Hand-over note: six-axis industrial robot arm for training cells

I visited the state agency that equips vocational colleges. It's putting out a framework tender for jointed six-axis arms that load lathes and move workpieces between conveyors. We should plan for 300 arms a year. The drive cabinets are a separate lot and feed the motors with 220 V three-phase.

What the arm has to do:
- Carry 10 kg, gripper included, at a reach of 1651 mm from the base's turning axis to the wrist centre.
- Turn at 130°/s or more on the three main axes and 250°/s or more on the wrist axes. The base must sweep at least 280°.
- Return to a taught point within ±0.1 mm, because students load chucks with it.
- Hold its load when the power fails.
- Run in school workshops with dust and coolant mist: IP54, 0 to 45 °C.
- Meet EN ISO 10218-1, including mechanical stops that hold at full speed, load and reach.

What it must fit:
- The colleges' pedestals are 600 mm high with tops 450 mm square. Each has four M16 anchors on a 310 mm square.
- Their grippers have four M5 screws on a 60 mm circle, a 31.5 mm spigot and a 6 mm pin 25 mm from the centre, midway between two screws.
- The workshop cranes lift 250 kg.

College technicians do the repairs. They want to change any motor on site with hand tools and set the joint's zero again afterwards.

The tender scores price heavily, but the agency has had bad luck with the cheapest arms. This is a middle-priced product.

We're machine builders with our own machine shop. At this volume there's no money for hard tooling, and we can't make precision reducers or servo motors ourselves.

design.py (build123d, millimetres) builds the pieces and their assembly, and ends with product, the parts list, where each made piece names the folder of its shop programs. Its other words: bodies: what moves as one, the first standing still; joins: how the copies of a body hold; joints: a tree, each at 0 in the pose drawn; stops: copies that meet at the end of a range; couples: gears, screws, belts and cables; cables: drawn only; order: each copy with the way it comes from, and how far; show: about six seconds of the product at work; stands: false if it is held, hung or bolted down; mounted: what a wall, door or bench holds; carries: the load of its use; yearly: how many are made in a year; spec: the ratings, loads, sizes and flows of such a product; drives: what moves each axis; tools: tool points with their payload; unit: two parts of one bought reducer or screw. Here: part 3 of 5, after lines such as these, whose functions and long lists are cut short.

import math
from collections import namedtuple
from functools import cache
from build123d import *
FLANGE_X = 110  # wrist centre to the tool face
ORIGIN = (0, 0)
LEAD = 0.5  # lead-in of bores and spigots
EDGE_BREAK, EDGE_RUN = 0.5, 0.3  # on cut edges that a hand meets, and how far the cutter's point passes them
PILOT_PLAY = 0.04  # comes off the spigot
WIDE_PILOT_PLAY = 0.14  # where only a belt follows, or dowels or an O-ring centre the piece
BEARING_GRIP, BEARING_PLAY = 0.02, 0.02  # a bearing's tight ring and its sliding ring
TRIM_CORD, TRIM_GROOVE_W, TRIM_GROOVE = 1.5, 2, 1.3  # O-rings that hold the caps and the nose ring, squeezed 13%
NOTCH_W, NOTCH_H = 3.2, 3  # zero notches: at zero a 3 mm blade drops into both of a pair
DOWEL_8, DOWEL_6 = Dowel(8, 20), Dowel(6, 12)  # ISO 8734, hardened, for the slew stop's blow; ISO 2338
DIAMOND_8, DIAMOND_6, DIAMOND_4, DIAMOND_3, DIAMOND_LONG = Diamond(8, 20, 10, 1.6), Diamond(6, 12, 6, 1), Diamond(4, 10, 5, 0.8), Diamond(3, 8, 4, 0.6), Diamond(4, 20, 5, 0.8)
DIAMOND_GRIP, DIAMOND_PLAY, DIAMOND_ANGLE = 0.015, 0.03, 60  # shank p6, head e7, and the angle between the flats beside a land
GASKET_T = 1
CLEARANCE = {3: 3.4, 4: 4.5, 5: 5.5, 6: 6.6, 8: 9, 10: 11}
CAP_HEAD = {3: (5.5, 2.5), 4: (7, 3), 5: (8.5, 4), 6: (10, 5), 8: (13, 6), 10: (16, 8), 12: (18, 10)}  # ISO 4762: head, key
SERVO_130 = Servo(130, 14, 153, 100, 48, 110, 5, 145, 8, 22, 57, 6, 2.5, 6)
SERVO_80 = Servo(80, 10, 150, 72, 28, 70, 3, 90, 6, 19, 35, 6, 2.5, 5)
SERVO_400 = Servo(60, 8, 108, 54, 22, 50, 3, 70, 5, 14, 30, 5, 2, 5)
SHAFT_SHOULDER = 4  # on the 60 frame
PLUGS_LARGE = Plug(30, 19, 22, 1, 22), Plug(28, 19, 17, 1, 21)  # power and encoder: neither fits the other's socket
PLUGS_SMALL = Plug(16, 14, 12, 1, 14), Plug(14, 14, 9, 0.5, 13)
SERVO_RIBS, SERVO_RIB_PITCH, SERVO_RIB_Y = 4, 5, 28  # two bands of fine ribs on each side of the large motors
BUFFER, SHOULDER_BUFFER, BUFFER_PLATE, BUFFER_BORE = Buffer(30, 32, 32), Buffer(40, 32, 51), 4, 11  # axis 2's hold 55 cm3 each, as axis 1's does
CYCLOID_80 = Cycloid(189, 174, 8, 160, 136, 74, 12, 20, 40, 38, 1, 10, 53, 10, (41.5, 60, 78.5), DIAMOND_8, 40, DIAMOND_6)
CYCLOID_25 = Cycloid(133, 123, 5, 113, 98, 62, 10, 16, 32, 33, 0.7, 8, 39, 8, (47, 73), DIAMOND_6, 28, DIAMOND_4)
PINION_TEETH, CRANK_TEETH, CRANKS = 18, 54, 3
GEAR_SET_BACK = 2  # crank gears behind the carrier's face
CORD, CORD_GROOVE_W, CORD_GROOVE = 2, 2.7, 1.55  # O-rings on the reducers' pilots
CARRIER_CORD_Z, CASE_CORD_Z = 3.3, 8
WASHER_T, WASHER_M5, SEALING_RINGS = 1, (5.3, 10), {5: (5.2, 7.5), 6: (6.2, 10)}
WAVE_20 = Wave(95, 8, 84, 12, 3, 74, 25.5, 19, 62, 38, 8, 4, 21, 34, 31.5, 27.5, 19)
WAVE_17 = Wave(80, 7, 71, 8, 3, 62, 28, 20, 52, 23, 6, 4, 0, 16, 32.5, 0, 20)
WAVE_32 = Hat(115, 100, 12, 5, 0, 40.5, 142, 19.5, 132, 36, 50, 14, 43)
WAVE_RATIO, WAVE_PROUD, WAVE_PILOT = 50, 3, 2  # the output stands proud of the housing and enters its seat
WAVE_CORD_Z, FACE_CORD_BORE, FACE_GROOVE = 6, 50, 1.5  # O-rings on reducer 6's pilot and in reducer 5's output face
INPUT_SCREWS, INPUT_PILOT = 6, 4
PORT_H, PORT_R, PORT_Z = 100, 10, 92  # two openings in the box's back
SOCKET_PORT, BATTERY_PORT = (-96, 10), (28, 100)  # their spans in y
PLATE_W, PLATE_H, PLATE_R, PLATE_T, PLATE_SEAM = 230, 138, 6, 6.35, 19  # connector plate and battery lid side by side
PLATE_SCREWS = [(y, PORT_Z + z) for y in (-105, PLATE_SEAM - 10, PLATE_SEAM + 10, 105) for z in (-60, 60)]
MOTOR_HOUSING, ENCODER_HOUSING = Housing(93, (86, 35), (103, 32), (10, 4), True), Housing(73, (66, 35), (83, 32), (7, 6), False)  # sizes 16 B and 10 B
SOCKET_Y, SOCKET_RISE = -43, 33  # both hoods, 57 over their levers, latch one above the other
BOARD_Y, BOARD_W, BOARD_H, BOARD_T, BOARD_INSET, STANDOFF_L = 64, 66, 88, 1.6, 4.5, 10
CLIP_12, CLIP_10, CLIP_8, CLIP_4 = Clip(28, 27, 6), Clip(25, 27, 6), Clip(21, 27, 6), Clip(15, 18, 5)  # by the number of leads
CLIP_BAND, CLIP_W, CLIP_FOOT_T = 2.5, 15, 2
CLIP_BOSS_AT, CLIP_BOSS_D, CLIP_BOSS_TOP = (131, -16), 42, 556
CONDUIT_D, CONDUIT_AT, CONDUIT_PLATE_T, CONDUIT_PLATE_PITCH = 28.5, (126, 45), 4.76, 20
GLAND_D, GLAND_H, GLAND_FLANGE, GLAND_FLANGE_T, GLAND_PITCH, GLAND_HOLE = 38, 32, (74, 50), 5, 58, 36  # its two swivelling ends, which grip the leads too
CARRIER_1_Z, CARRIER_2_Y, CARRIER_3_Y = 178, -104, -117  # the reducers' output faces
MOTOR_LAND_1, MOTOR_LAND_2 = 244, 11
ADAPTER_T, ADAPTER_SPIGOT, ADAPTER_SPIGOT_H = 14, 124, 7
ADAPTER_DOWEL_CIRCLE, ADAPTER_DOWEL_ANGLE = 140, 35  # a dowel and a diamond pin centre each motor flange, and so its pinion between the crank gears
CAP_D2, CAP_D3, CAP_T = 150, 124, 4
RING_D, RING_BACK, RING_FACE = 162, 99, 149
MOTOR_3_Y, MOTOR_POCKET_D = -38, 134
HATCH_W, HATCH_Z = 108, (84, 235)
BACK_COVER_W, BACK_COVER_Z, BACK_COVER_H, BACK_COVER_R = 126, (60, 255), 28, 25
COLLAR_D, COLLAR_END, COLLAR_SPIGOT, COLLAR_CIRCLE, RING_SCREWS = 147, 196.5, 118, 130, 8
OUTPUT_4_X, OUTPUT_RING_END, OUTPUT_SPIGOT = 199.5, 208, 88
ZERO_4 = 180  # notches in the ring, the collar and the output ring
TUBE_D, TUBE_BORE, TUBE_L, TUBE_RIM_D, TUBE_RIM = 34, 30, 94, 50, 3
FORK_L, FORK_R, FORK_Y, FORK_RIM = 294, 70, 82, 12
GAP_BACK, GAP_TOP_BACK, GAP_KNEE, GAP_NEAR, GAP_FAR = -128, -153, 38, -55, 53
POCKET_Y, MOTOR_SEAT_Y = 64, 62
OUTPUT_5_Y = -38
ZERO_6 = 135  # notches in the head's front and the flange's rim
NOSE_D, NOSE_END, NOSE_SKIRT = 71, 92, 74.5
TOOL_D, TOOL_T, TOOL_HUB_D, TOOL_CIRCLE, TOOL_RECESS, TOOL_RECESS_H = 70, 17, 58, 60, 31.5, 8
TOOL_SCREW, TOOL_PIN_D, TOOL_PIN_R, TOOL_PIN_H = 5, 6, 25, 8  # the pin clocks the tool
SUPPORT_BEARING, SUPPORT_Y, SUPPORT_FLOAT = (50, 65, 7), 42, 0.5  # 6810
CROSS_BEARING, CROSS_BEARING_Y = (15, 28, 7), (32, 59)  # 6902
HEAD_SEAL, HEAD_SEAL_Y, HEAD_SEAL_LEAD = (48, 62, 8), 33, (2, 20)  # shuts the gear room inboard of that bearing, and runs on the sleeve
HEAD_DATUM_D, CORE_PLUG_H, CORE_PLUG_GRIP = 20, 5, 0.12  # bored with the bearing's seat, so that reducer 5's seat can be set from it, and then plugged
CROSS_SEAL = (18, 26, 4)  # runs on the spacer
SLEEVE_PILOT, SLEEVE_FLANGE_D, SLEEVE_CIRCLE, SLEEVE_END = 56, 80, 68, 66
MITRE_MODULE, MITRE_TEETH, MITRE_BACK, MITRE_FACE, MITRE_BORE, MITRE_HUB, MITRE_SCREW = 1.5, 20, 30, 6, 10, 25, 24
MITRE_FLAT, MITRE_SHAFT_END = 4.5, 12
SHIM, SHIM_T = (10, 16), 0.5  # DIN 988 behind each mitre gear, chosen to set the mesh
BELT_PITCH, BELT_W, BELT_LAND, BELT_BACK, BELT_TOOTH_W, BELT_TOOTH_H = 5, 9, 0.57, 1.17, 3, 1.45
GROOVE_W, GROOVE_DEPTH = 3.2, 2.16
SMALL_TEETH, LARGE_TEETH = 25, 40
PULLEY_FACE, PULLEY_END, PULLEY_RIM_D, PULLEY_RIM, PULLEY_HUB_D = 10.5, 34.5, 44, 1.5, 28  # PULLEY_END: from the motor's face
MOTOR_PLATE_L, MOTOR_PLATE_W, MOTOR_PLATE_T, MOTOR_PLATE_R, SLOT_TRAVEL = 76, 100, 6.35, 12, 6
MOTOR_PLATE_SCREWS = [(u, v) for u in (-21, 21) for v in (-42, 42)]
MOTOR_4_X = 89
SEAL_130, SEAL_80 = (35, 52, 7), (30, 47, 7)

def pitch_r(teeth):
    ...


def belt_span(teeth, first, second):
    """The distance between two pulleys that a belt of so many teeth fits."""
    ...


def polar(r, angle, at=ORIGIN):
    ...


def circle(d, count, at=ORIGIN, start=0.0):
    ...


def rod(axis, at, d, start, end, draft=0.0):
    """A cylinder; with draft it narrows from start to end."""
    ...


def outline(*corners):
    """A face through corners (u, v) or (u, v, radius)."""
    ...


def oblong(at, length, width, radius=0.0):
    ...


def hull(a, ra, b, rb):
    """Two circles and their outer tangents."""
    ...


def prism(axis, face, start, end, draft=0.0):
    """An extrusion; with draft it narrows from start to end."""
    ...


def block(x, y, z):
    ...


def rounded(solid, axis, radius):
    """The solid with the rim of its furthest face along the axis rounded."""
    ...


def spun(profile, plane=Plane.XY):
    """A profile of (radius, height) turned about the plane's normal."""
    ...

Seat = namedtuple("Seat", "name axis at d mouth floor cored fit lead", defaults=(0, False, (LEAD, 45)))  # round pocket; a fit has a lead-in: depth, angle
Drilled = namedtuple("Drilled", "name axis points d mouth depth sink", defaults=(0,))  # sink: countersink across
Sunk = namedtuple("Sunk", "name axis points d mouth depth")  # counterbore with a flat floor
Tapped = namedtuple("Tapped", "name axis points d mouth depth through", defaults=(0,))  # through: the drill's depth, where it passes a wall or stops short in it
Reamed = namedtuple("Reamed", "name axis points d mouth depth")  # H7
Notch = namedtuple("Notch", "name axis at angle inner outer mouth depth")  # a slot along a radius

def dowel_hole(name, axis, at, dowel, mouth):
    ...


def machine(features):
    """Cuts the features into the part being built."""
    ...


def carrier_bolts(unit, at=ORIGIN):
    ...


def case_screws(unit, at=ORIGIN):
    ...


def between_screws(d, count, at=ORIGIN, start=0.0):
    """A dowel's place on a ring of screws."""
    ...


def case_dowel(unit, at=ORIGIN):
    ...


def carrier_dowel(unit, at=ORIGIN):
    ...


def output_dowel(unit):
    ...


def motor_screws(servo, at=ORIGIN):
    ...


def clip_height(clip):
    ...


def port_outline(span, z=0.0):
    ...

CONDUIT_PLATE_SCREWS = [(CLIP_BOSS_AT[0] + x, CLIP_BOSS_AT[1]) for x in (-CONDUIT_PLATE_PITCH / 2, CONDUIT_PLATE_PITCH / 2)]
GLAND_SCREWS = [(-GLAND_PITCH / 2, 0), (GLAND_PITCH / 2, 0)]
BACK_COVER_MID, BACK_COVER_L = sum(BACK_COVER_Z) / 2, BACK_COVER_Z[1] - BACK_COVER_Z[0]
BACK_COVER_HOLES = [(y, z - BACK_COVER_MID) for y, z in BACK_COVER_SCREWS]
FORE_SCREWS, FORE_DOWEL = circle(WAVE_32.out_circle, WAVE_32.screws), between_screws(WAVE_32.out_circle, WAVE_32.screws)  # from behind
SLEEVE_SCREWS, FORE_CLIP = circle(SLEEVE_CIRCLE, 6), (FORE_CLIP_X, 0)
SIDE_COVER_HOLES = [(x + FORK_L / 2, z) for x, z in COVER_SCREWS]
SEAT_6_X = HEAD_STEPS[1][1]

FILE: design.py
# ================================================================ bought drives
# A servo's flange face is z = 0 and its shaft points along +z. Its sockets stand on its -x side.
def sockets(servo):
    """Plug, x and z of the power socket's and the encoder socket's seat."""
    if servo.side > 100:
        return (PLUGS_LARGE[0], -91, -89), (PLUGS_LARGE[1], -60, -servo.body - 21)
    return (PLUGS_SMALL[0], -servo.side / 2 - 2, 14 - servo.body), (PLUGS_SMALL[1], -servo.cap_d / 2 - 3, -servo.body - 11)


def make_servo_case(servo):
    """AC servo with brake and absolute encoder: the fixed part."""
    half, head = servo.side / 2, CAP_HEAD[servo.screw][0]
    relief = servo.circle / math.sqrt(8) - head / 2 - 1
    band = [(SERVO_RIB_Y + (k - (SERVO_RIBS - 1) / 2) * SERVO_RIB_PITCH, SERVO_RIB_PITCH / 2) for k in range(SERVO_RIBS)] if servo.side > 100 else [(half / 3.4, half / 8)]
    flutes = [(side * y, width) for y, width in band for side in (-1, 1)]
    with BuildPart() as case:
        with BuildSketch():
            Rectangle(servo.side, servo.side)
        extrude(amount=-servo.body)
        chamfer(case.edges().filter_by(Axis.Z), servo.side / 22)
        with PolarLocations(0, 4):  # corner reliefs for the screws
            end = -servo.body + 11 if servo.side > 100 else -servo.body - 1
            add(prism("Z", outline((relief, relief, head / 2), (half + 1, relief), (half + 1, half + 1), (relief, half + 1)), -servo.flange, end), mode=Mode.SUBTRACT)
            for y, width in flutes:
                add(block((half - 0.8, half + 1), (y - width / 2, y + width / 2), (-servo.body + 11, -servo.flange)), mode=Mode.SUBTRACT)
        add(rounded(rod("Z", ORIGIN, servo.cap_d, -servo.body, -servo.body - servo.cap), "-Z", servo.cap / 12))
        add(rod("Z", ORIGIN, servo.pilot - PILOT_PLAY, 0, servo.pilot_h))
        for plug, x, z in sockets(servo):
            add(block((x, -servo.cap_d / 2 + 6), (-plug.d / 2 - 2, plug.d / 2 + 2), (z - plug.d / 2 - 2, z + plug.d / 2 + 2)))
            add(rod("X", (0, z), plug.thread, x, x - plug.height / 2))
        if servo.side > 100:
            add(prism("Y", outline((-90, -73), (-half, -56), (-half, -73)), -PLUGS_LARGE[0].d / 2, PLUGS_LARGE[0].d / 2))
            machine([Drilled("ways for the key", "-Z", motor_screws(servo), 11, -servo.body, 11)])
        machine([Drilled("", "+Z", motor_screws(servo), CLEARANCE[servo.screw], 0, servo.flange)])
        add(rod("Z", ORIGIN, servo.shaft + 3.2, servo.pilot_h, -servo.body + 5), mode=Mode.SUBTRACT)
        add(rod("Z", ORIGIN, 0.48 * servo.side + 1, -24, 34 - servo.body), mode=Mode.SUBTRACT)
    return case.part


def make_servo_shaft(servo):
    """The rotor with its shaft, key and tapped centre."""
    start = SHAFT_SHOULDER if servo.side == 60 else servo.pilot_h
    with BuildPart() as shaft:
        add(spun([(0, 6 - servo.body), (servo.shaft / 2 + 1.5, 6 - servo.body), (servo.shaft / 2 + 1.5, start), (servo.shaft / 2 - 0.01, start),
                  (servo.shaft / 2 - 0.01, servo.shaft_l - LEAD), (servo.shaft / 2 - LEAD, servo.shaft_l), (0, servo.shaft_l)]))
        add(rod("Z", ORIGIN, 0.48 * servo.side, -25, 35 - servo.body))
        r = servo.key / 2 - 0.02
        add(prism("X", hull((0, start + 5 + r), r, (0, servo.shaft_l - 6 - r), r), 0, servo.shaft / 2 + servo.key_h))
        add(rod("Z", ORIGIN, servo.end_screw, servo.shaft_l, servo.shaft_l - 21), mode=Mode.SUBTRACT)
    return shaft.part


def make_plug(plug):
    """A keyed angle plug. It seats on z = 0, and its lead leaves along +y."""
    with BuildPart() as body:
        add(rounded(prism("Z", oblong(ORIGIN, plug.d, plug.d, plug.d / 6), 0, plug.height), "+Z", 1.5))
        add(rod("Y", (0, plug.height / 2), plug.height - 3, 0, plug.outlet))
        add(rod("Z", ORIGIN, plug.thread, 0, plug.height / 2 + 0.5), mode=Mode.SUBTRACT)
    return body.part


def gear_outline(module, teeth, backlash):
    """Involute teeth, 20 degrees, with a tooth on +x."""
    pitch = module * teeth / 2
    base, tip, root = pitch * math.cos(math.radians(20)), pitch + module, pitch - 1.25 * module
    involute = lambda r: math.degrees(math.tan(a := math.acos(min(base / r, 1))) - a)
    half = lambda r: math.degrees((math.pi * module / 2 - backlash) / (2 * pitch)) + involute(pitch) - involute(r)
    radii, edges = (max(base, root), pitch, tip), []
    for k in range(teeth):
        mid = 360 * k / teeth
        up, down = [polar(r, mid - half(r)) for r in radii], [polar(r, mid + half(r)) for r in radii[::-1]]
        feet = polar(root, mid - half(root)), polar(root, mid + half(root)), polar(root, mid + 360 / teeth - half(root))
        edges += [Edge.make_three_point_arc(*up), Edge.make_line(up[2], down[0]), Edge.make_three_point_arc(*down), Edge.make_line(feet[1], feet[2])]
        if base > root:
            edges += [Edge.make_line(feet[0], up[0]), Edge.make_line(down[2], feet[1])]
    return Face(Wire(edges))


def crank_r(unit):
    return unit.module * (PINION_TEETH + CRANK_TEETH) / 2


def cord_groove(d, z, play=PILOT_PLAY):
    mouth, r = (d - play) / 2, d / 2 - CORD_GROOVE
    return [(mouth, z + CORD_GROOVE_W / 2), (r, z + CORD_GROOVE_W / 2), (r, z - CORD_GROOVE_W / 2), (mouth, z - CORD_GROOVE_W / 2)]


def dowel_room(at, dowel, face, sense):
    """A bought unit's hole for a dowel, from a face at that height."""
    return rod("Z", at, dowel.d, face, face + sense * (dowel.length / 2 + 1))


# A cycloidal reducer's output face is z = 0, and its body lies below.
def disc_ring(unit, play):
    inner, outer, low, high = crank_r(unit) + 7 * unit.module + 1.5 - play, unit.carrier / 2 + 1, 17 - unit.length - play, -unit.length / 2 + 2 + play
    return spun([(inner, low), (outer, low), (outer, high), (inner, high)])


def make_cycloid_case(unit):
    pilot, bore, rim, end = (unit.pilot - PILOT_PLAY) / 2, unit.carrier / 2 + 0.05, unit.flange_d / 2, 4 - unit.length
    with BuildPart() as case:
        add(spun([(bore, -unit.nose), (pilot - 2, -unit.nose), (pilot - 1, -unit.nose - 1), (pilot - 1, -unit.flange_front), (rim, -unit.flange_front), (rim, -unit.seat), (pilot, -unit.seat),
                  *cord_groove(unit.pilot, -unit.seat - CASE_CORD_Z), (pilot, end + 1), (pilot - 1, end), (bore - 5, end), (bore - 5, end + 8), (bore, end + 8)]))
        add(disc_ring(unit, 0))
        machine([Drilled("", "+Z", case_screws(unit), CLEARANCE[unit.screw], -unit.flange_front, unit.seat - unit.flange_front)])
        add(dowel_room(case_dowel(unit), unit.case_dowel, -unit.seat, 1), mode=Mode.SUBTRACT)
    return case.part


def make_cycloid_carrier(unit):
    """The two-part carrier, with a trefoil recess for the crank gears."""
    r, bore, end = (unit.carrier - PILOT_PLAY) / 2, unit.bore / 2, 4 - unit.length
    with BuildPart() as carrier:
        add(spun([(bore, 0), (r - LEAD, 0), (r, -LEAD), *cord_groove(unit.carrier, -CARRIER_CORD_Z), (r, end + 8.1), (r - 5.1, end + 8.1), (r - 5.1, -unit.length), (bore, -unit.length)]))
        add(disc_ring(unit, 0.2), mode=Mode.SUBTRACT)
        for at in circle(2 * crank_r(unit), CRANKS):
            add(rod("Z", at, unit.module * (CRANK_TEETH + 3.4), 0, -GEAR_SET_BACK - unit.face - 0.5), mode=Mode.SUBTRACT)
            add(rod("Z", at, 14 * unit.module + 0.06, 0, 8 - unit.length), mode=Mode.SUBTRACT)
        for at in carrier_bolts(unit):
            add(rod("Z", at, unit.bolt, 0, -2 * unit.bolt), mode=Mode.SUBTRACT)
        add(dowel_room(carrier_dowel(unit), unit.dowel, 0, -1), mode=Mode.SUBTRACT)
    return carrier.part


def make_cycloid_crank(unit):
    with BuildPart() as crank:
        add(prism("Z", gear_outline(unit.module, CRANK_TEETH, 0.08), -GEAR_SET_BACK, -GEAR_SET_BACK - unit.face))
        add(rod("Z", ORIGIN, 14 * unit.module, -1, 8.1 - unit.length))
    return crank.part


# A strain wave unit's flange stands on z = 0; the output looks up and the input down.
def wave_shaft_d(unit):
    return unit.bore + 6 if unit.bore else 12


def make_wave_housing(unit, seat):
    """seat: the height of the flange's face that is bolted down."""
    r, top, rim = (unit.body - PILOT_PLAY) / 2, unit.out_z - WAVE_PROUD, unit.flange_d / 2
    groove = [] if unit.bore else cord_groove(unit.body, -WAVE_CORD_Z)[::-1]  # the unit with a plain input shaft closes the gear room
    shaft, out = wave_shaft_d(unit) / 2 + 0.05, unit.out_d / 2 + 0.05
    with BuildPart() as housing:
        add(spun([(shaft, -unit.depth), (r - 0.8, -unit.depth), (r, 0.8 - unit.depth), *groove, (r, 0), (rim, 0), (rim, unit.flange), (r, unit.flange), (r, top - 0.8), (r - 0.8, top), (out, top), (out, 2), (shaft, 2)]))
        machine([Drilled("", "+Z", circle(unit.circle, unit.screws), CLEARANCE[unit.screw], unit.flange, unit.flange)])
        add(dowel_room(between_screws(unit.circle, unit.screws), DIAMOND_3, seat, -1 if seat else 1), mode=Mode.SUBTRACT)
    return housing.part


def make_wave_output(unit):
    r, shaft = (unit.out_d - PILOT_PLAY) / 2, wave_shaft_d(unit) / 2 + 0.45
    with BuildPart() as output:
        add(spun([(shaft, 2.1), (r, 2.1), (r, unit.out_z - LEAD), (r - LEAD, unit.out_z), (shaft, unit.out_z)]))
        for at in circle(unit.out_circle, unit.out_screws):
            add(rod("Z", at, unit.out_screw, unit.out_z, unit.out_z - 2 * unit.out_screw - 1), mode=Mode.SUBTRACT)
        add(dowel_room(output_dowel(unit), DIAMOND_4, unit.out_z, -1), mode=Mode.SUBTRACT)
        if unit.bore:  # an O-ring's groove in the face, round the screws
            inner, floor = (FACE_CORD_BORE + CORD - CORD_GROOVE_W) / 2, unit.out_z - FACE_GROOVE
            add(spun([(inner, floor), (inner + CORD_GROOVE_W, floor), (inner + CORD_GROOVE_W, unit.out_z), (inner, unit.out_z)]), mode=Mode.SUBTRACT)
    return output.part


# A hat-type unit stands on its fixed face; the crossed rollers run between its hub and its output flange.
HAT_RACE_D, HAT_RACE_Z, HAT_THREAD = 90, 32, 12


def make_hat_housing(unit):
    r, shaft, top = (unit.body - PILOT_PLAY) / 2, wave_shaft_d(unit) / 2 + 0.05, unit.out_z - unit.flange - 0.5
    with BuildPart() as housing:
        add(spun([(shaft, 0), (r - LEAD, 0), (r, LEAD), (r, top), (HAT_RACE_D / 2, top), (HAT_RACE_D / 2, HAT_RACE_Z), (shaft, HAT_RACE_Z)]))
        for at in circle(unit.circle, unit.screws, ORIGIN, 180 / unit.screws):
            add(rod("Z", at, unit.screw, 0, HAT_THREAD), mode=Mode.SUBTRACT)
        add(dowel_room((unit.circle / 2, 0), DIAMOND_6, 0, 1), mode=Mode.SUBTRACT)
    return housing.part


def make_hat_output(unit):
    r, race, shaft, low = (unit.out_d - PILOT_PLAY) / 2, HAT_RACE_D / 2 + 0.05, wave_shaft_d(unit) / 2 + 0.45, unit.out_z - unit.flange
    with BuildPart() as output:
        add(spun([(shaft, HAT_RACE_Z + 0.1), (race, HAT_RACE_Z + 0.1), (race, low), (r, low), (r, unit.out_z - LEAD), (r - LEAD, unit.out_z), (shaft, unit.out_z)]))
        machine([Drilled("", "+Z", FORE_SCREWS, CLEARANCE[unit.screw], unit.out_z, unit.flange)])
        add(dowel_room(FORE_DOWEL, DIAMOND_LONG, unit.out_z, -1), mode=Mode.SUBTRACT)
    return output.part


def make_wave_input(unit):
    r, end, bore, top = wave_shaft_d(unit) / 2, (unit.in_d - PILOT_PLAY) / 2, unit.bore / 2, unit.out_z - 1
    with BuildPart() as shaft:
        add(spun([(bore, top), (r, top), (r, -unit.depth - 0.1), (end, -unit.depth - 0.1), (end, -unit.in_z), (bore, -unit.in_z)]))
        if unit.bore:
            for at in circle(unit.in_circle, INPUT_SCREWS):
                add(rod("Z", at, 3, -unit.in_z, 5 - unit.in_z), mode=Mode.SUBTRACT)
        else:  # a plain shaft with a flat, for the mitre gear
            tip = MITRE_SHAFT_END - SEAT_6_X
            add(rod("Z", ORIGIN, MITRE_BORE - 0.02, -unit.in_z, tip))
            add(block((MITRE_FLAT, 10), (-10, 10), (tip, -unit.in_z - 1)), mode=Mode.SUBTRACT)
    return shaft.part


def make_mitre_gear():
    """Straight mitre gear. Its cone's apex is the origin, and its hub lies along +z."""
    pitch = MITRE_MODULE * MITRE_TEETH / 2
    cone, k = pitch * math.sqrt(2), math.sqrt(0.5)
    toe, root = 1 - MITRE_FACE / cone, -1.25 * MITRE_MODULE
    thick = lambda h: math.pi * MITRE_MODULE / 4 - 0.09 - h * math.tan(math.radians(20)) - 0.04 * h * abs(h) * (h > 0)
    flank = (root - 0.3, 0, MITRE_MODULE)
    heel = [Vector(pitch + k * h, side * thick(max(h, -0.8)), pitch - k * h) for side in (-1, 1) for h in flank[::-side]]
    r, z = pitch + k * root, pitch - k * root
    with BuildPart() as gear:
        add(spun([(MITRE_BORE / 2, toe * z), (toe * r, toe * z), (r, z), (MITRE_HUB / 2, z + r - MITRE_HUB / 2), (MITRE_HUB / 2, MITRE_BACK), (MITRE_BORE / 2, MITRE_BACK)]))
        with PolarLocations(0, MITRE_TEETH):
            add(Solid.make_loft([Wire.make_polygon([p * f for p in heel]) for f in (toe + 0.005, 0.995)], True))
        add(rod("X", (0, MITRE_SCREW), 4, 0, MITRE_HUB), mode=Mode.SUBTRACT)
    return gear.part


def belt_point(first, second, span, s, h):
    """The point s along the belt, clockwise from the top of the first pulley, and h outside the pitch line."""
    r1, r2 = pitch_r(first), pitch_r(second)
    a = math.asin((r1 - r2) / span)
    run, wrap = span * math.cos(a), r2 * (math.pi - 2 * a)
    if s < run:
        return (r1 + h) * math.sin(a) + s * math.cos(a), (r1 + h) * math.cos(a) - s * math.sin(a)
    if s < run + wrap:
        return polar(r2 + h, math.degrees(math.pi / 2 - a - (s - run) / r2), (span, 0))
    s -= run + wrap
    if s < run:
        return span + (r2 + h) * math.sin(a) - s * math.cos(a), -(r2 + h) * math.cos(a) - s * math.sin(a)
    return polar(r1 + h, math.degrees(a - math.pi / 2 - (s - run) / r1))


def make_belt(teeth, first, second):
    """HTD 5M belt round a pulley at the origin and one on +x, with a tooth in the second one's groove on +x."""
    span = belt_span(teeth, first, second)
    a, length = math.asin((pitch_r(first) - pitch_r(second)) / span), teeth * BELT_PITCH
    far = span * math.cos(a) + pitch_r(second) * (math.pi / 2 - a)
    point = lambda s, h: belt_point(first, second, span, (far + s) % length, h)
    edges = []
    for s in range(0, length, BELT_PITCH):
        tooth = point(s - BELT_TOOTH_W / 2, -BELT_LAND), point(s, -BELT_LAND - BELT_TOOTH_H), point(s + BELT_TOOTH_W / 2, -BELT_LAND)
        edges += [Edge.make_three_point_arc(*tooth), Edge.make_line(tooth[2], point(s + BELT_PITCH - BELT_TOOTH_W / 2, -BELT_LAND))]
    back = hull(ORIGIN, pitch_r(first) + BELT_BACK, (span, 0), pitch_r(second) + BELT_BACK)
    with BuildPart() as belt:
        add(prism("Z", Face(back.outer_wire(), [Wire(edges)]), -BELT_W / 2, BELT_W / 2))
    return belt.part


def make_bearing_ring(size, outer):
    bore, outside, width = size[0] / 2, size[1] / 2, size[2]
    race = bore + 0.32 * (outside - bore)
    a, b = (race + 0.03, outside) if outer else (bore, race)
    with BuildPart() as ring:
        add(spun([(a, 0), (b, 0), (b, width), (a, width)]))
        chamfer(ring.edges().filter_by(GeomType.CIRCLE).group_by(SortBy.RADIUS)[-outer], 0.3)
    return ring.part


def make_shaft_seal(size):
    """DIN 3760 type A; its lip looks toward +z."""
    r, h, w = size[0] / 2, (size[1] - size[0]) / 2, size[2]
    ring = [(0.93, 0), (1, 0.1), (1, 0.9), (0.93, 1), (0.76, 1), (0.72, 0.28)]
    lip = [(0.3, 0.28), (0.3, 0.95), (0.23, 0.95), (0, 0.72), (0.22, 0)]
    with BuildPart() as seal:
        add(spun([(r + a * h, b * w) for a, b in ring] + [(r + a * w, b * w) for a, b in lip]))
    return seal.part


def make_o_ring(bore, cord):
    with BuildPart() as ring:
        Torus((bore + cord) / 2, cord / 2)
    return ring.part


def make_grease_ring(d):
    """The O-ring for a pilot of that size, as it is stretched on its groove's floor."""
    return make_o_ring(d - 2 * CORD_GROOVE, CORD)


def make_core_plug():
    """DIN 443 cup; its floor lies on z = 0."""
    r = (HEAD_DATUM_D + CORE_PLUG_GRIP) / 2
    with BuildPart() as cup:
        add(spun([(0, 0), (r, 0, 1.5), (r, CORE_PLUG_H), (r - 1, CORE_PLUG_H), (r - 1, 1, 0.5), (0, 1)]))
    return cup.part


def make_washer(bore, d, thickness=WASHER_T):
    """ISO 7089 washer, DIN 7603 A sealing ring or DIN 988 shim."""
    with BuildPart() as washer:
        with BuildSketch():
            Circle(d / 2)
            Circle(bore / 2, mode=Mode.SUBTRACT)
        extrude(amount=thickness)
    return washer.part


def make_screw(d, length, kind="cap"):
    """ISO 4762 cap, ISO 10642 sunk or ISO 4026 set screw."""
    head, key = CAP_HEAD[d]
    r, tip = d / 2, [(0, -length), (0.4 * d, -length), (d / 2, 0.1 * d - length)]
    top, key, crown = {
        "cap": (d, key, [(r, 0), (head / 2, 0), (head / 2, 0.9 * d), (head / 2 - 0.1 * d, d)]),
        "sunk": (0, {4: 2.5, 5: 3, 6: 4}.get(d), [(r, -0.62 * d), (1.12 * d, 0)]),
        "set": (0, d / 2, [(r, 0)]),
    }[kind]
    with BuildPart() as screw:
        add(spun([*tip, *crown, (0, top)]))
        with BuildSketch(Plane.XY.offset(top)):
            RegularPolygon(key / 2, 6, major_radius=False)
        extrude(amount=-0.45 * d, mode=Mode.SUBTRACT)
    return screw.part


def make_dowel(dowel):
    with BuildPart() as pin:
        Cylinder(dowel.d / 2, dowel.length, align=(Align.CENTER, Align.CENTER, Align.MIN))
        chamfer(pin.edges().filter_by(GeomType.CIRCLE), dowel.d / 10)
    return pin.part


def make_diamond_pin(size):
    """Its round shank is pressed in; its head keeps two lands on the y axis."""
    shank, head, lead = (size.d + DIAMOND_GRIP) / 2, (size.d - DIAMOND_PLAY) / 2, size.d / 10
    waist = size.land / 2 + head * math.tan(math.radians(DIAMOND_ANGLE / 2))
    with BuildPart() as pin:
        add(spun([(0, 0), (shank - lead, 0), (shank, lead), (shank, size.shank), (head, size.shank), (head, size.length - lead), (head - lead, size.length), (0, size.length)]))
        with PolarLocations(0, 2):
            add(prism("Z", outline((size.land / 2, head), (waist, 0), (size.land / 2, -head), (size.d, -head), (size.d, head)), size.shank, size.length), mode=Mode.SUBTRACT)
    return pin.part


def make_buffer(size):
    """Its screw bears on the steel plate, deep under the face that is struck."""
    with BuildPart() as buffer:
        with BuildSketch():
            RectangleRounded(size.length, size.width, 2)
        extrude(amount=size.height)
        fillet(buffer.faces().sort_by(Axis.Z)[-1].edges(), 1)
        with Locations((0, 0, size.height)):
            CounterBoreHole(CLEARANCE[6] / 2, BUFFER_BORE / 2, size.height - BUFFER_PLATE)
    return buffer.part


# ================================================================ turned and milled pieces
# A turned piece is given by its half section: (radius, z), along the outside from the low end, and back along the inside.
ADAPTER_END = ADAPTER_T + ADAPTER_SPIGOT_H
ADAPTER_PORT_Z, ADAPTER_PORT_X = 9.5, 45
ADAPTER_CUTS = dict(
    pilot=Seat("motor pilot", "-Z", ORIGIN, SERVO_130.pilot, 0, SERVO_130.pilot_h + 0.3, 44, True),
    bore=Seat("shaft way", "+Z", ORIGIN, 44, ADAPTER_END, 4),
    seal=Seat("shaft seal", "+Z", ORIGIN, SEAL_130[1], ADAPTER_END, ADAPTER_END - SEAL_130[2], 44, True),
    screws=Drilled("motor screws", "+Z", motor_screws(SERVO_130), CLEARANCE[8], ADAPTER_T, ADAPTER_T),
    dowels=Reamed("dowel holes", "+Z", circle(ADAPTER_DOWEL_CIRCLE, 2, ORIGIN, ADAPTER_DOWEL_ANGLE), DOWEL_6.d, ADAPTER_T, DOWEL_6.length / 2),
    way=Drilled("grease way", "+Z", [(ADAPTER_PORT_X, 0)], 4, ADAPTER_END, ADAPTER_END - ADAPTER_PORT_Z),
    port=Tapped("grease port", "+X", [(0, ADAPTER_PORT_Z)], 6, SERVO_130.side / 2, 8, SERVO_130.side / 2 - ADAPTER_PORT_X + 2),
)
ADAPTER_CORNER, ADAPTER_CORD_Z = 8, ADAPTER_T + 4


def make_motor_flange():
    with BuildPart() as flange:
        with BuildSketch():
            RectangleRounded(SERVO_130.side, SERVO_130.side, ADAPTER_CORNER)
        extrude(amount=ADAPTER_T)
        with BuildSketch(Plane.XY.offset(ADAPTER_T)):
            Circle((ADAPTER_SPIGOT - WIDE_PILOT_PLAY) / 2)
        extrude(amount=ADAPTER_SPIGOT_H)
        chamfer(flange.faces().sort_by(Axis.Z)[-1].edges(), LEAD)
        add(spun(cord_groove(ADAPTER_SPIGOT, ADAPTER_CORD_Z, 0)), mode=Mode.SUBTRACT)
        machine(ADAPTER_CUTS.values())
    return flange.part


# Pinions lie as on their motor, measured from its flange face
Pinion = namedtuple("Pinion", "servo unit hub_d reach shank_d screw_l")
MOTOR_1_Z, MOTOR_2_Y = MOTOR_LAND_1 + ADAPTER_T, MOTOR_LAND_2 + ADAPTER_T
PINIONS = {
    1: Pinion(SERVO_130, CYCLOID_80, SEAL_130[0], MOTOR_1_Z - CARRIER_1_Z + GEAR_SET_BACK + CYCLOID_80.face + 1, 0, 50),
    2: Pinion(SERVO_130, CYCLOID_80, SEAL_130[0], MOTOR_2_Y - CARRIER_2_Y - GEAR_SET_BACK + 1, 20, 90),
    3: Pinion(SERVO_80, CYCLOID_25, SEAL_80[0], MOTOR_3_Y - CARRIER_3_Y - GEAR_SET_BACK + 1, 17, 55),
}
HOB_RUN_OUT, BORE_RELIEF, PINION_BACKLASH, KEY_PLAY = 15, 5, 0.08, 0.3


def pinion_teeth(p):
    return p.reach - p.unit.face - 2, p.reach


def pinion_section(p, stock=0.0):
    """stock: left on the seal's track and in the bore, for grinding."""
    start, end = p.servo.pilot_h + 1, p.servo.shaft_l + 6
    hub, bore, hole = p.hub_d / 2 + stock, p.servo.shaft / 2 - stock, CLEARANCE[p.servo.end_screw] / 2
    tip, neck = p.unit.module * (PINION_TEETH + 2) / 2, p.unit.module * (PINION_TEETH - 2.5) / 2 - 0.1
    teeth = pinion_teeth(p)[0]
    shank = [(p.shank_d / 2, end), (p.shank_d / 2, teeth - HOB_RUN_OUT), (neck, teeth - HOB_RUN_OUT)] if p.shank_d else [(neck, end)]
    outside = [(hub - 1, start), (hub, start + 2), (hub, end - 1), (hub - 1, end), *shank, (neck, teeth), (tip, teeth), (tip, p.reach - LEAD), (tip - LEAD, p.reach)]
    way_in = [(hole, p.servo.shaft_l + 30), (5.5, p.servo.shaft_l + 30 - 0.6 * (5.5 - hole)), (5.5, p.servo.shaft_l)] if p.screw_l > 60 else [(hole, p.servo.shaft_l)]
    floor, recess = p.servo.shaft_l, p.servo.shaft / 2 + p.servo.key_h + 2 * KEY_PLAY
    return outside, [(hole, p.reach), *way_in, (recess, floor), (recess, floor - BORE_RELIEF), (bore, floor - BORE_RELIEF), (bore, start + LEAD), (bore + LEAD, start)]


def keyway(servo, start, end):
    return block((0, servo.shaft / 2 + servo.key_h + KEY_PLAY), (-servo.key / 2, servo.key / 2), (start, end))


def turned(section):
    return spun([*section[0], *section[1]])


def make_pinion(axis):
    p = PINIONS[axis]
    low, high = pinion_teeth(p)
    with BuildPart() as pinion:
        add(turned(pinion_section(p)))
        gaps = Face(Wire.make_circle(p.hub_d / 2), [gear_outline(p.unit.module, PINION_TEETH, PINION_BACKLASH).outer_wire()])
        add(prism("Z", gaps, low, high), mode=Mode.SUBTRACT)
        add(keyway(p.servo, 0, p.servo.shaft_l - BORE_RELIEF), mode=Mode.SUBTRACT)
    return pinion.part


def trim_groove(r, floor, z):
    low, high = z - TRIM_GROOVE_W / 2, z + TRIM_GROOVE_W / 2
    return [(r, low), (floor, low), (floor, high), (r, high)]


def cap_section(d):
    """The cap is pushed in on its O-ring, and drawn out by a screw in its hole."""
    r = (d - WIDE_PILOT_PLAY) / 2
    return [(r - LEAD / 2, 0), (r, LEAD / 2), *trim_groove(r, d / 2 - TRIM_GROOVE, CAP_T / 2), (r, CAP_T)], [(0, CAP_T), (0, 0)]


def cap_hole(d):
    return Tapped("draw hole", "+Z", [polar(d / 2 - 21, -50)], 4, CAP_T, CAP_T, CAP_T)


def make_cap(d):
    with BuildPart() as cap:
        add(turned(cap_section(d)))
        machine([cap_hole(d)])
    return cap.part


def shell(*corners):
    """Steps (diameter, from, to) as the corners of a half section."""
    return [(d / 2, z) for d, start, end in corners for z in (start, end)]


def broken_rim(d, start, end):
    """A step with both of its edges broken."""
    return [(d / 2 - EDGE_BREAK, start), *shell((d, start + EDGE_BREAK, end - EDGE_BREAK)), (d / 2 - EDGE_BREAK, end)]


# The collar, the output ring and the cable tube lie along z, the collar measured from the elbow's collar face.
COLLAR_L, SEAT_4, COLLAR_SPIGOT_H, COLLAR_BORE = COLLAR_END - RING_FACE, OUTPUT_4_X - WAVE_32.out_z - RING_FACE, 5, 80
COLLAR_LEDGE = SEAT_4 + 3  # under the collar's screws; it centres reducer 4
COLLAR_SECTION = (
    [((COLLAR_SPIGOT - WIDE_PILOT_PLAY) / 2 - LEAD, -COLLAR_SPIGOT_H), *shell((COLLAR_SPIGOT - WIDE_PILOT_PLAY, LEAD - COLLAR_SPIGOT_H, 0), (COLLAR_D - 3, 0, 2)), *broken_rim(COLLAR_D, 2, COLLAR_L)],
    [*shell((WAVE_32.out_d + 1, COLLAR_L, COLLAR_LEDGE)), (WAVE_32.body / 2 + LEAD, COLLAR_LEDGE), *shell((WAVE_32.body, COLLAR_LEDGE - LEAD, SEAT_4), (COLLAR_BORE, SEAT_4, -COLLAR_SPIGOT_H))],
)

COLLAR_CUTS = dict(
    screws=Drilled("collar screws", "+Z", circle(COLLAR_CIRCLE, RING_SCREWS, ORIGIN, 180 / RING_SCREWS), CLEARANCE[6], COLLAR_LEDGE, COLLAR_LEDGE + 0.5),
    reducer=Drilled("reducer screws", "+Z", circle(WAVE_32.circle, WAVE_32.screws, ORIGIN, 180 / WAVE_32.screws), CLEARANCE[WAVE_32.screw], SEAT_4, SEAT_4 + COLLAR_SPIGOT_H + 0.5),
    dowel=dowel_hole("collar dowel", "-Z", (COLLAR_CIRCLE / 2, 0), DOWEL_6, 0),
    reducer_dowel=dowel_hole("reducer dowel", "+Z", (WAVE_32.circle / 2, 0), DIAMOND_6, SEAT_4),
    zero=Notch("zero notch", "+Z", ORIGIN, ZERO_4, WAVE_32.out_d / 2 - NOTCH_W, COLLAR_D / 2, COLLAR_L, NOTCH_H),
)


def make_collar():
    with BuildPart() as collar:
        add(turned(COLLAR_SECTION))
        machine(COLLAR_CUTS.values())
    return collar.part


# The output ring is measured from reducer 4's output face.
OUTPUT_RING_T = OUTPUT_RING_END - OUTPUT_4_X
OUTPUT_RING_SECTION = (
    [*broken_rim(COLLAR_D, -WAVE_PILOT, OUTPUT_RING_T),
     *shell((OUTPUT_SPIGOT - PILOT_PLAY, OUTPUT_RING_T, OUTPUT_RING_T + 4)), ((OUTPUT_SPIGOT - PILOT_PLAY) / 2 - LEAD, OUTPUT_RING_T + 4 + LEAD)],
    [*shell((TUBE_D + 3, OUTPUT_RING_T + 4 + LEAD, TUBE_RIM), (TUBE_RIM_D + 0.2, TUBE_RIM, 0), (WAVE_32.out_d, 0, -WAVE_PILOT))],
)
OUTPUT_RING_CUTS = dict(
    screws=Drilled("forearm screws", "+Z", FORE_SCREWS, CLEARANCE[WAVE_32.screw], OUTPUT_RING_T, OUTPUT_RING_T + 0.5),
    dowel=Reamed("dowel", "+Z", [FORE_DOWEL], DIAMOND_LONG.d, OUTPUT_RING_T, OUTPUT_RING_T + 1),
    zero=Notch("zero notch", "+Z", ORIGIN, ZERO_4, COLLAR_D / 2 - NOTCH_W / 2, COLLAR_D / 2, OUTPUT_RING_T, OUTPUT_RING_T + WAVE_PILOT + 0.5),
)


def make_output_ring():
    with BuildPart() as ring:
        add(turned(OUTPUT_RING_SECTION))
        machine(OUTPUT_RING_CUTS.values())
    return ring.part


CABLE_TUBE_SECTION = (
    shell((TUBE_D, TUBE_RIM - TUBE_L, 0), (TUBE_RIM_D, 0, TUBE_RIM)),
    [(TUBE_BORE / 2 + 1, TUBE_RIM), *shell((TUBE_BORE, TUBE_RIM - 1, TUBE_RIM - TUBE_L + 1)), (TUBE_BORE / 2 + 1, TUBE_RIM - TUBE_L)],
)


def make_cable_tube():
    with BuildPart() as tube:
        add(turned(CABLE_TUBE_SECTION))
    return tube.part


def pulley_d(teeth):
    return 2 * (pitch_r(teeth) - BELT_LAND)


def grooves(teeth, start, end):
    """HTD 5M grooves, one of them on +x."""
    r = pulley_d(teeth) / 2
    groove = hull((r - GROOVE_DEPTH + GROOVE_W / 2, 0), GROOVE_W / 2, (r + 0.4, 0), GROOVE_W / 2)
    return [prism("Z", groove.moved(Location(ORIGIN, 360 * k / teeth)), start, end) for k in range(teeth)]


# The motor pulley is measured from the motor's face, the others from their reducer's input end
PULLEY_TEETH_Z = PULLEY_END - PULLEY_FACE
MOTOR_PULLEY_SECTION = (
    shell((19, SHAFT_SHOULDER, SHAFT_SHOULDER + 1), (PULLEY_HUB_D, SHAFT_SHOULDER + 1, PULLEY_TEETH_Z - PULLEY_RIM), (PULLEY_RIM_D, PULLEY_TEETH_Z - PULLEY_RIM, PULLEY_TEETH_Z), (pulley_d(SMALL_TEETH), PULLEY_TEETH_Z, PULLEY_END)),
    [*shell((SERVO_400.shaft, PULLEY_END, SHAFT_SHOULDER + LEAD)), (SERVO_400.shaft / 2 + LEAD, SHAFT_SHOULDER)],
)
PULLEY_4_END = OUTPUT_4_X - WAVE_32.out_z - WAVE_32.in_z - MOTOR_4_X - PULLEY_TEETH_Z
PULLEY_4_WEB, PULLEY_5_WEB = 5.5, 3.5
PULLEY_4_SECTION = (
    shell((58, -INPUT_PILOT, PULLEY_4_END - PULLEY_FACE), (pulley_d(LARGE_TEETH), PULLEY_4_END - PULLEY_FACE, PULLEY_4_END)),
    shell((50, PULLEY_4_END, PULLEY_4_WEB), (WAVE_32.bore, PULLEY_4_WEB, 0), (WAVE_32.in_d, 0, -INPUT_PILOT)),
)
INPUT_5_Y = OUTPUT_5_Y - WAVE_20.out_z - WAVE_20.in_z
PULLEY_5_END = MOTOR_SEAT_Y + PULLEY_END + INPUT_5_Y
PULLEY_5_SECTION = (
    shell((44, -INPUT_PILOT, PULLEY_5_END - PULLEY_FACE), (pulley_d(LARGE_TEETH), PULLEY_5_END - PULLEY_FACE, PULLEY_5_END)),
    shell((44, PULLEY_5_END, PULLEY_5_WEB), (12, PULLEY_5_WEB, 0), (WAVE_20.in_d, 0, -INPUT_PILOT)),
)
LARGE_PULLEYS = {4: (PULLEY_4_SECTION, PULLEY_4_END, PULLEY_4_WEB, WAVE_32), 5: (PULLEY_5_SECTION, PULLEY_5_END, PULLEY_5_WEB, WAVE_20)}


def make_motor_pulley():
    with BuildPart() as pulley:
        add(turned(MOTOR_PULLEY_SECTION))
        add(grooves(SMALL_TEETH, PULLEY_TEETH_Z, PULLEY_END), mode=Mode.SUBTRACT)
        add(keyway(SERVO_400, 0, PULLEY_END), mode=Mode.SUBTRACT)
    return pulley.part


def pulley_holes(axis):
    _, _, web, unit = LARGE_PULLEYS[axis]
    return Drilled("input screws", "+Z", circle(unit.in_circle, INPUT_SCREWS), CLEARANCE[3], web, web)


def make_large_pulley(axis):
    section, end = LARGE_PULLEYS[axis][:2]
    with BuildPart() as pulley:
        add(turned(section))
        add(grooves(LARGE_TEETH, end - PULLEY_FACE, end), mode=Mode.SUBTRACT)
        machine([pulley_holes(axis)])
    return pulley.part


PULLEY_DISC_T, PULLEY_DISC_SPIGOT, PULLEY_DISC_SINK = 2, 4, 11.3
PULLEY_DISC_SECTION = (
    shell((SERVO_400.shaft - 0.1, -PULLEY_DISC_SPIGOT, 0), (PULLEY_RIM_D, 0, PULLEY_DISC_T)),
    [(PULLEY_DISC_SINK / 2, PULLEY_DISC_T), *shell((CLEARANCE[5], PULLEY_DISC_T - (PULLEY_DISC_SINK - CLEARANCE[5]) / 2, -PULLEY_DISC_SPIGOT))],
)


def make_pulley_disc():
    """End washer and outer flange of a small pulley, centred in its bore."""
    with BuildPart() as disc:
        add(turned(PULLEY_DISC_SECTION))
    return disc.part


MOTOR_PLATE_CUTS = dict(
    pilot=Seat("motor pilot", "+Z", ORIGIN, SERVO_400.pilot, MOTOR_PLATE_T, -0.5, SERVO_400.pilot - 2, True),
    screws=Tapped("motor screws", "+Z", motor_screws(SERVO_400), 5, MOTOR_PLATE_T, MOTOR_PLATE_T, MOTOR_PLATE_T),
)


def motor_plate_blank():
    """Slots along x set the belt's tension."""
    with BuildPart() as plate:
        with BuildSketch():
            RectangleRounded(MOTOR_PLATE_L, MOTOR_PLATE_W, MOTOR_PLATE_R)
            with Locations(*MOTOR_PLATE_SCREWS):
                SlotCenterToCenter(SLOT_TRAVEL, CLEARANCE[5], mode=Mode.SUBTRACT)
            Circle(MOTOR_PLATE_CUTS["pilot"].cored / 2, mode=Mode.SUBTRACT)
        extrude(amount=MOTOR_PLATE_T)
    return plate.part


def make_motor_plate():
    with BuildPart() as plate:
        add(motor_plate_blank())
        machine(MOTOR_PLATE_CUTS.values())
    return plate.part


# The sleeve and the cross shaft lie along z, measured from the wrist centre
CROSS_IN, CROSS_OUT = CROSS_BEARING_Y
SUPPORT_JOURNAL, SUPPORT_END = SUPPORT_BEARING[0] - BEARING_PLAY, SUPPORT_Y + SUPPORT_BEARING[2] + SUPPORT_FLOAT  # reducer 5 alone locates the head
CROSS_SEAT, CROSS_LAND, CROSS_SEAL_END = CROSS_BEARING[1] + BEARING_PLAY / 2, CROSS_IN + CROSS_BEARING[2], CROSS_IN + CROSS_BEARING[2] + CROSS_SEAL[2] + 1
JOURNAL_Y, SEAL_CONE = SUPPORT_Y - LEAD, HEAD_SEAL_LEAD[0] * math.tan(math.radians(HEAD_SEAL_LEAD[1]))
SLEEVE_SECTION = (
    [(HEAD_SEAL[0] / 2 - SEAL_CONE, CROSS_IN), *shell((HEAD_SEAL[0], CROSS_IN + HEAD_SEAL_LEAD[0], JOURNAL_Y)), (SUPPORT_BEARING[0] / 2 - LEAD, JOURNAL_Y),
     *shell((SUPPORT_JOURNAL, JOURNAL_Y + LEAD, SUPPORT_END), (54, SUPPORT_END, GAP_FAR), (SLEEVE_PILOT - PILOT_PLAY, GAP_FAR, MOTOR_SEAT_Y), (SLEEVE_FLANGE_D, MOTOR_SEAT_Y, SLEEVE_END))],
    [(CROSS_BEARING[1] / 2 + LEAD, SLEEVE_END), *shell((CROSS_SEAT, SLEEVE_END - LEAD, CROSS_OUT), (24, CROSS_OUT, CROSS_SEAL_END), (CROSS_SEAL[1], CROSS_SEAL_END, CROSS_LAND), (CROSS_SEAT, CROSS_LAND, CROSS_IN + LEAD)),
     (CROSS_BEARING[1] / 2 + LEAD, CROSS_IN)],
)
SLEEVE_HOLES = Drilled("sleeve screws", "+Z", SLEEVE_SCREWS, CLEARANCE[4], SLEEVE_END, SLEEVE_END - MOTOR_SEAT_Y)
SLEEVE_JACKS = Tapped("jacking holes", "+Z", circle(SLEEVE_CIRCLE, 2, ORIGIN, 90), 4, SLEEVE_END, SLEEVE_END - MOTOR_SEAT_Y, SLEEVE_END - MOTOR_SEAT_Y)
CROSS_END = MOTOR_SEAT_Y + SERVO_400.shaft_l
CROSS_SECTION = (
    [(MITRE_BORE / 2 - LEAD, MITRE_SHAFT_END), *shell((MITRE_BORE - 0.02, MITRE_SHAFT_END + LEAD, MITRE_BACK + SHIM_T), (19, MITRE_BACK + SHIM_T, CROSS_IN), (CROSS_BEARING[0] + BEARING_GRIP / 2, CROSS_IN, SLEEVE_END - LEAD),
                                                    (SERVO_400.shaft - 0.02, SLEEVE_END - LEAD, CROSS_END - LEAD)), (SERVO_400.shaft / 2 - LEAD, CROSS_END)],
    [(0, CROSS_END), (0, MITRE_SHAFT_END)],
)
SPACER_SECTION = [*shell((CROSS_SEAL[0], CROSS_LAND, CROSS_OUT - 1.5)), (CROSS_SEAL[0] / 2 - 0.4, CROSS_OUT)], shell((CROSS_BEARING[0] + 0.1, CROSS_OUT, CROSS_LAND))
KEY_L, KEY_Z, KEY_DEPTH = 16, CROSS_END - 13, 3
CROSS_THREAD = Tapped("pulley screw", "+Z", [ORIGIN], 5, CROSS_END, 11)


def make_sleeve():
    with BuildPart() as sleeve:
        add(turned(SLEEVE_SECTION))
        machine([SLEEVE_HOLES, SLEEVE_JACKS])
    return sleeve.part


def make_spacer():
    """Carries the pulley screw's pull from inner ring to inner ring, past the balls; the lip seal runs on it."""
    with BuildPart() as spacer:
        add(turned(SPACER_SECTION))
    return spacer.part


def key_outline():
    r = SERVO_400.key / 2
    return hull((0, KEY_Z - KEY_L / 2 + r), r, (0, KEY_Z + KEY_L / 2 - r), r)


def make_cross_shaft():
    with BuildPart() as shaft:
        add(turned(CROSS_SECTION))
        add(prism("X", key_outline(), SERVO_400.shaft / 2 - KEY_DEPTH, 10), mode=Mode.SUBTRACT)
        add(block((MITRE_FLAT, 10), (-10, 10), (0, MITRE_BACK - 2)), mode=Mode.SUBTRACT)
        machine([CROSS_THREAD])
    return shaft.part


def make_key():
    """DIN 6885 A, as it lies in the cross shaft."""
    with BuildPart() as key:
        add(prism("X", key_outline(), SERVO_400.shaft / 2 - KEY_DEPTH, SERVO_400.shaft / 2 + SERVO_400.key_h))
    return key.part


# The nose ring and the tool flange lie along z, measured from the wrist centre.
WAVE_6_TOP, OUTPUT_6_X = SEAT_6_X + WAVE_17.flange, SEAT_6_X + WAVE_17.out_z
NOSE_BORE, NOSE_CORD_X = WAVE_17.body - PILOT_PLAY + WIDE_PILOT_PLAY, NOSE_SKIRT + 2.5  # it slides on over its O-ring, and the tool flange keeps it there
NOSE_CORD_BORE = WAVE_17.body - 0.5
NOSE_SECTION = (
    shell((WAVE_17.flange_d, WAVE_6_TOP, NOSE_SKIRT + 1), (NOSE_D, NOSE_SKIRT + 1, NOSE_END)),
    [(NOSE_BORE / 2, NOSE_END), *trim_groove(NOSE_BORE / 2, NOSE_CORD_BORE / 2 + TRIM_CORD - 0.01, NOSE_CORD_X)[::-1], (NOSE_BORE / 2, NOSE_SKIRT - 0.5),
     *shell((WAVE_17.flange_d - 2.6, NOSE_SKIRT - 1, WAVE_6_TOP))],
)
TOOL_BACK = FLANGE_X - TOOL_T
TOOL_SECTION = (
    [*shell((TOOL_HUB_D, OUTPUT_6_X - WAVE_PILOT, TOOL_BACK), (TOOL_D, TOOL_BACK, FLANGE_X - LEAD)), (TOOL_D / 2 - LEAD, FLANGE_X)],
    [(TOOL_RECESS / 2 + LEAD, FLANGE_X), *shell((TOOL_RECESS, FLANGE_X - LEAD, FLANGE_X - TOOL_RECESS_H)), (0, FLANGE_X - TOOL_RECESS_H), (0, OUTPUT_6_X), *shell((WAVE_17.out_d, OUTPUT_6_X, OUTPUT_6_X - WAVE_PILOT))],
)
TOOL_HEAD_X = OUTPUT_6_X + 13
TOOL_SCREWS = circle(WAVE_17.out_circle, WAVE_17.out_screws)  # in the floor of the recess
TOOL_CUTS = dict(
    heads=Sunk("screw heads", "+Z", TOOL_SCREWS, 8, FLANGE_X - TOOL_RECESS_H, FLANGE_X - TOOL_RECESS_H - TOOL_HEAD_X),
    screws=Drilled("output screws", "+Z", TOOL_SCREWS, CLEARANCE[WAVE_17.out_screw], TOOL_HEAD_X, TOOL_HEAD_X - OUTPUT_6_X),
    tool=Tapped("tool screws", "+Z", circle(TOOL_CIRCLE, 4), TOOL_SCREW, FLANGE_X, 10),
    pin=Reamed("tool pin", "+Z", [polar(TOOL_PIN_R, ZERO_6)], TOOL_PIN_D, FLANGE_X, TOOL_PIN_H),
    dowel=dowel_hole("output dowel", "-Z", output_dowel(WAVE_17), DIAMOND_4, OUTPUT_6_X),
    zero=Notch("zero notch", "+Z", ORIGIN, ZERO_6, TOOL_D / 2 - NOTCH_W / 2, TOOL_D / 2, FLANGE_X, TOOL_T + 0.5),
)


def make_nose_ring():
    with BuildPart() as ring:
        add(turned(NOSE_SECTION))
    return ring.part


def make_tool_flange():
    with BuildPart() as flange:
        add(turned(TOOL_SECTION))
        machine(TOOL_CUTS.values())
    return flange.part


# ================================================================ gaskets, connector plate and harness fittings
def pierced(face, holes, thickness):
    """A flat piece: an outline less its openings."""
    with BuildPart() as piece:
        add(prism("Z", face, 0, thickness))
        add([prism("Z", hole, 0, thickness) for hole in holes], mode=Mode.SUBTRACT)
    return piece.part


def rounds(points, d):
    return [Face(Wire.make_circle(d / 2, Plane((*at, 0)))) for at in points]


PLATE_HOLES = [(y, PORT_Z - z) for y, z in PLATE_SCREWS]
SOCKET_PLACES = {MOTOR_HOUSING: (SOCKET_Y, SOCKET_RISE), ENCODER_HOUSING: (SOCKET_Y, -SOCKET_RISE)}
SOCKET_SCREWS = {size: [(u * size.holes[0] / 2, v * size.holes[1] / 2) for u in (-1, 1) for v in (-1, 1)] for size in SOCKET_PLACES}
BOARD_HOLES = [(u * (BOARD_W / 2 - BOARD_INSET), v * (BOARD_H / 2 - BOARD_INSET)) for u in (-1, 1) for v in (-1, 1)]
BOARD_HOLE, BOARD_R = 3.2, 3
BOARD_OUTLET = (23, 0)
CELL_HOLDERS, CELL_PITCH, PEG_HOLE, PEGS = (-20, -1), 52, 2.64, ((6, 23.25), (-6, -23.25))  # two AA holders
SOCKET_TAPS = Tapped("socket screws", "+Z", [(x + u, y + v) for size, (x, y) in SOCKET_PLACES.items() for u, v in SOCKET_SCREWS[size]], 4, PLATE_T, PLATE_T, PLATE_T)
BOARD_TAPS = Tapped("board standoffs", "+Z", [(BOARD_Y + u, v) for u, v in BOARD_HOLES], 3, PLATE_T, PLATE_T, PLATE_T)
SIDE_GASKET_R = FORK_R - 0.1
ELBOW_GASKET = (BACK_COVER_W - 1, BACK_COVER_L - 1, BACK_COVER_R + 2)
ELBOW_GASKET_OPENING, ELBOW_GASKET_RISE = (HATCH_W, HATCH_Z[1] - HATCH_Z[0], 12), sum(HATCH_Z) / 2 - BACK_COVER_MID


def make_side_gasket():
    band = lambda r: hull((-FORK_L / 2, 0), r, (FORK_L / 2, 0), r)
    return pierced(band(SIDE_GASKET_R), [band(FORK_R - FORK_RIM), *rounds(SIDE_COVER_HOLES, CLEARANCE[4])], GASKET_T)


def make_elbow_gasket():
    return pierced(oblong(ORIGIN, *ELBOW_GASKET), [oblong((0, ELBOW_GASKET_RISE), *ELBOW_GASKET_OPENING), *rounds(BACK_COVER_HOLES, CLEARANCE[4])], GASKET_T)


def make_plate_gasket():
    return pierced(oblong(ORIGIN, PLATE_W, PLATE_H, PLATE_R), [port_outline(SOCKET_PORT), port_outline(BATTERY_PORT), *rounds(PLATE_HOLES, CLEARANCE[5])], GASKET_T)


def plate_blank(start, end, openings=()):
    holes = rounds([at for at in PLATE_HOLES if start < at[0] < end], CLEARANCE[5])
    return pierced(oblong(((start + end) / 2, 0), end - start, PLATE_H, PLATE_R), [*openings, *holes], PLATE_T)


def connector_plate_blank():
    return plate_blank(-PLATE_W / 2, PLATE_SEAM - 0.5, [oblong(at, *size.cut, 3) for size, at in SOCKET_PLACES.items()])


def battery_lid_blank():
    return plate_blank(PLATE_SEAM + 0.5, PLATE_W / 2)


def make_connector_plate():
    with BuildPart() as plate:
        add(connector_plate_blank())
        machine([SOCKET_TAPS])
    return plate.part


def make_battery_lid():
    """It carries the battery board, and comes off by four screws while the sockets stay."""
    with BuildPart() as lid:
        add(battery_lid_blank())
        machine([BOARD_TAPS])
    return lid.part


def make_battery_board():
    return pierced(oblong(ORIGIN, BOARD_W, BOARD_H, BOARD_R), [*rounds(BOARD_HOLES, BOARD_HOLE), *rounds([(x + u, v) for x in CELL_HOLDERS for u, v in PEGS], PEG_HOLE)], BOARD_T)


SOCKET_FLANGE, SOCKET_BACK = 4, -14


def make_panel_socket(size):
    """Bulkhead housing with its insert and locking pins; the panel's face is z = 0. Power arrives on pins, so that the cabinet's cable ends in shrouded sockets."""
    insert, (columns, rows) = size.length - 19, size.poles
    with BuildPart() as socket:
        add(prism("Z", oblong(ORIGIN, size.length + 20, 43, 4), 0, SOCKET_FLANGE))
        add(rounded(prism("Z", oblong(ORIGIN, size.length, 43, 5), SOCKET_FLANGE, 27), "+Z", 1))
        add(prism("Z", oblong(ORIGIN, size.length - 8, 35, 3), 10, 27), mode=Mode.SUBTRACT)
        add(prism("Z", oblong(ORIGIN, insert, 28, 2), SOCKET_BACK, 16 if size.pins else 24))
        with Locations((0, 0, 20)):
            with GridLocations((insert - 4) / columns, 24 / rows, columns, rows):
                Cylinder(1, 8, mode=Mode.ADD if size.pins else Mode.SUBTRACT)
        for x in (16.5 - size.length / 2, size.length / 2 - 16.5):
            add(rod("Y", (x, 18), 6, -23.5, -21))
            add(rod("Y", (x, 18), 6, 21, 23.5))
        machine([Drilled("", "+Z", SOCKET_SCREWS[size], CLEARANCE[4], SOCKET_FLANGE, SOCKET_FLANGE)])
    return socket.part


def make_standoff():
    with BuildPart() as standoff:
        with BuildSketch():
            RegularPolygon(2.75, 6, major_radius=False)
        extrude(amount=STANDOFF_L)
        add(rod("Z", ORIGIN, 3, 0, -6))
        add(rod("Z", ORIGIN, 3, STANDOFF_L, STANDOFF_L - 7), mode=Mode.SUBTRACT)
    return standoff.part


def make_cable_clip(size):
    """Rubber-lined P-clip. Its screw is at the origin, and its loop lies on +x with its axis along y."""
    centre = (size.reach, clip_height(size))
    with BuildPart() as clip:
        add(block((-7, size.reach), (-CLIP_W / 2, CLIP_W / 2), (0, CLIP_FOOT_T)))
        add(rod("Y", centre, size.bore + 2 * CLIP_BAND - 0.2, -CLIP_W / 2, CLIP_W / 2))
        add(rod("Y", centre, size.bore, -CLIP_W, CLIP_W), mode=Mode.SUBTRACT)
        add(rod("Z", ORIGIN, CLEARANCE[size.screw], 0, CLIP_FOOT_T), mode=Mode.SUBTRACT)
    return clip.part


def make_conduit_gland():
    """Split flange gland. The conduit swivels in its mouth, and a rubber insert below it grips the leads; it seats on z = 0."""
    with BuildPart() as gland:
        with BuildSketch():
            RectangleRounded(*GLAND_FLANGE, 12)
            with Locations(*GLAND_SCREWS):
                Circle(CLEARANCE[5] / 2, mode=Mode.SUBTRACT)
        extrude(amount=GLAND_FLANGE_T)
        add(rounded(rod("Z", ORIGIN, GLAND_D, GLAND_FLANGE_T, GLAND_H), "+Z", 2))
        add(rod("Z", ORIGIN, CLIP_8.bore, 0, GLAND_H), mode=Mode.SUBTRACT)
        add(rod("Z", ORIGIN, CONDUIT_D, GLAND_H / 2, GLAND_H), mode=Mode.SUBTRACT)
    return gland.part


# The conduit plate is measured from the gland's middle.
CONDUIT_PLATE_HOLES = [(x - CONDUIT_AT[0], y - CONDUIT_AT[1]) for x, y in CONDUIT_PLATE_SCREWS]
GLAND_TAPS = Tapped("gland screws", "+Z", GLAND_SCREWS, 5, CONDUIT_PLATE_T, CONDUIT_PLATE_T, CONDUIT_PLATE_T)


def conduit_plate_blank():
    (x, y), half, (a, b) = (CLIP_BOSS_AT[0] - CONDUIT_AT[0], CLIP_BOSS_AT[1] - CONDUIT_AT[1]), CLIP_BOSS_D / 2, (side / 2 + 2 for side in GLAND_FLANGE)
    face = outline((x - half, y - half / 2, 5), (x + half, y - half / 2, 5), (a, -b, 12), (a, b, 12), (-a, b, 12), (-a, -b, 12))
    return pierced(face, [*rounds([ORIGIN], GLAND_HOLE), *rounds(CONDUIT_PLATE_HOLES, CLEARANCE[6])], CONDUIT_PLATE_T)


def make_conduit_plate():
    with BuildPart() as plate:
        add(conduit_plate_blank())
        machine([GLAND_TAPS])
    return plate.part
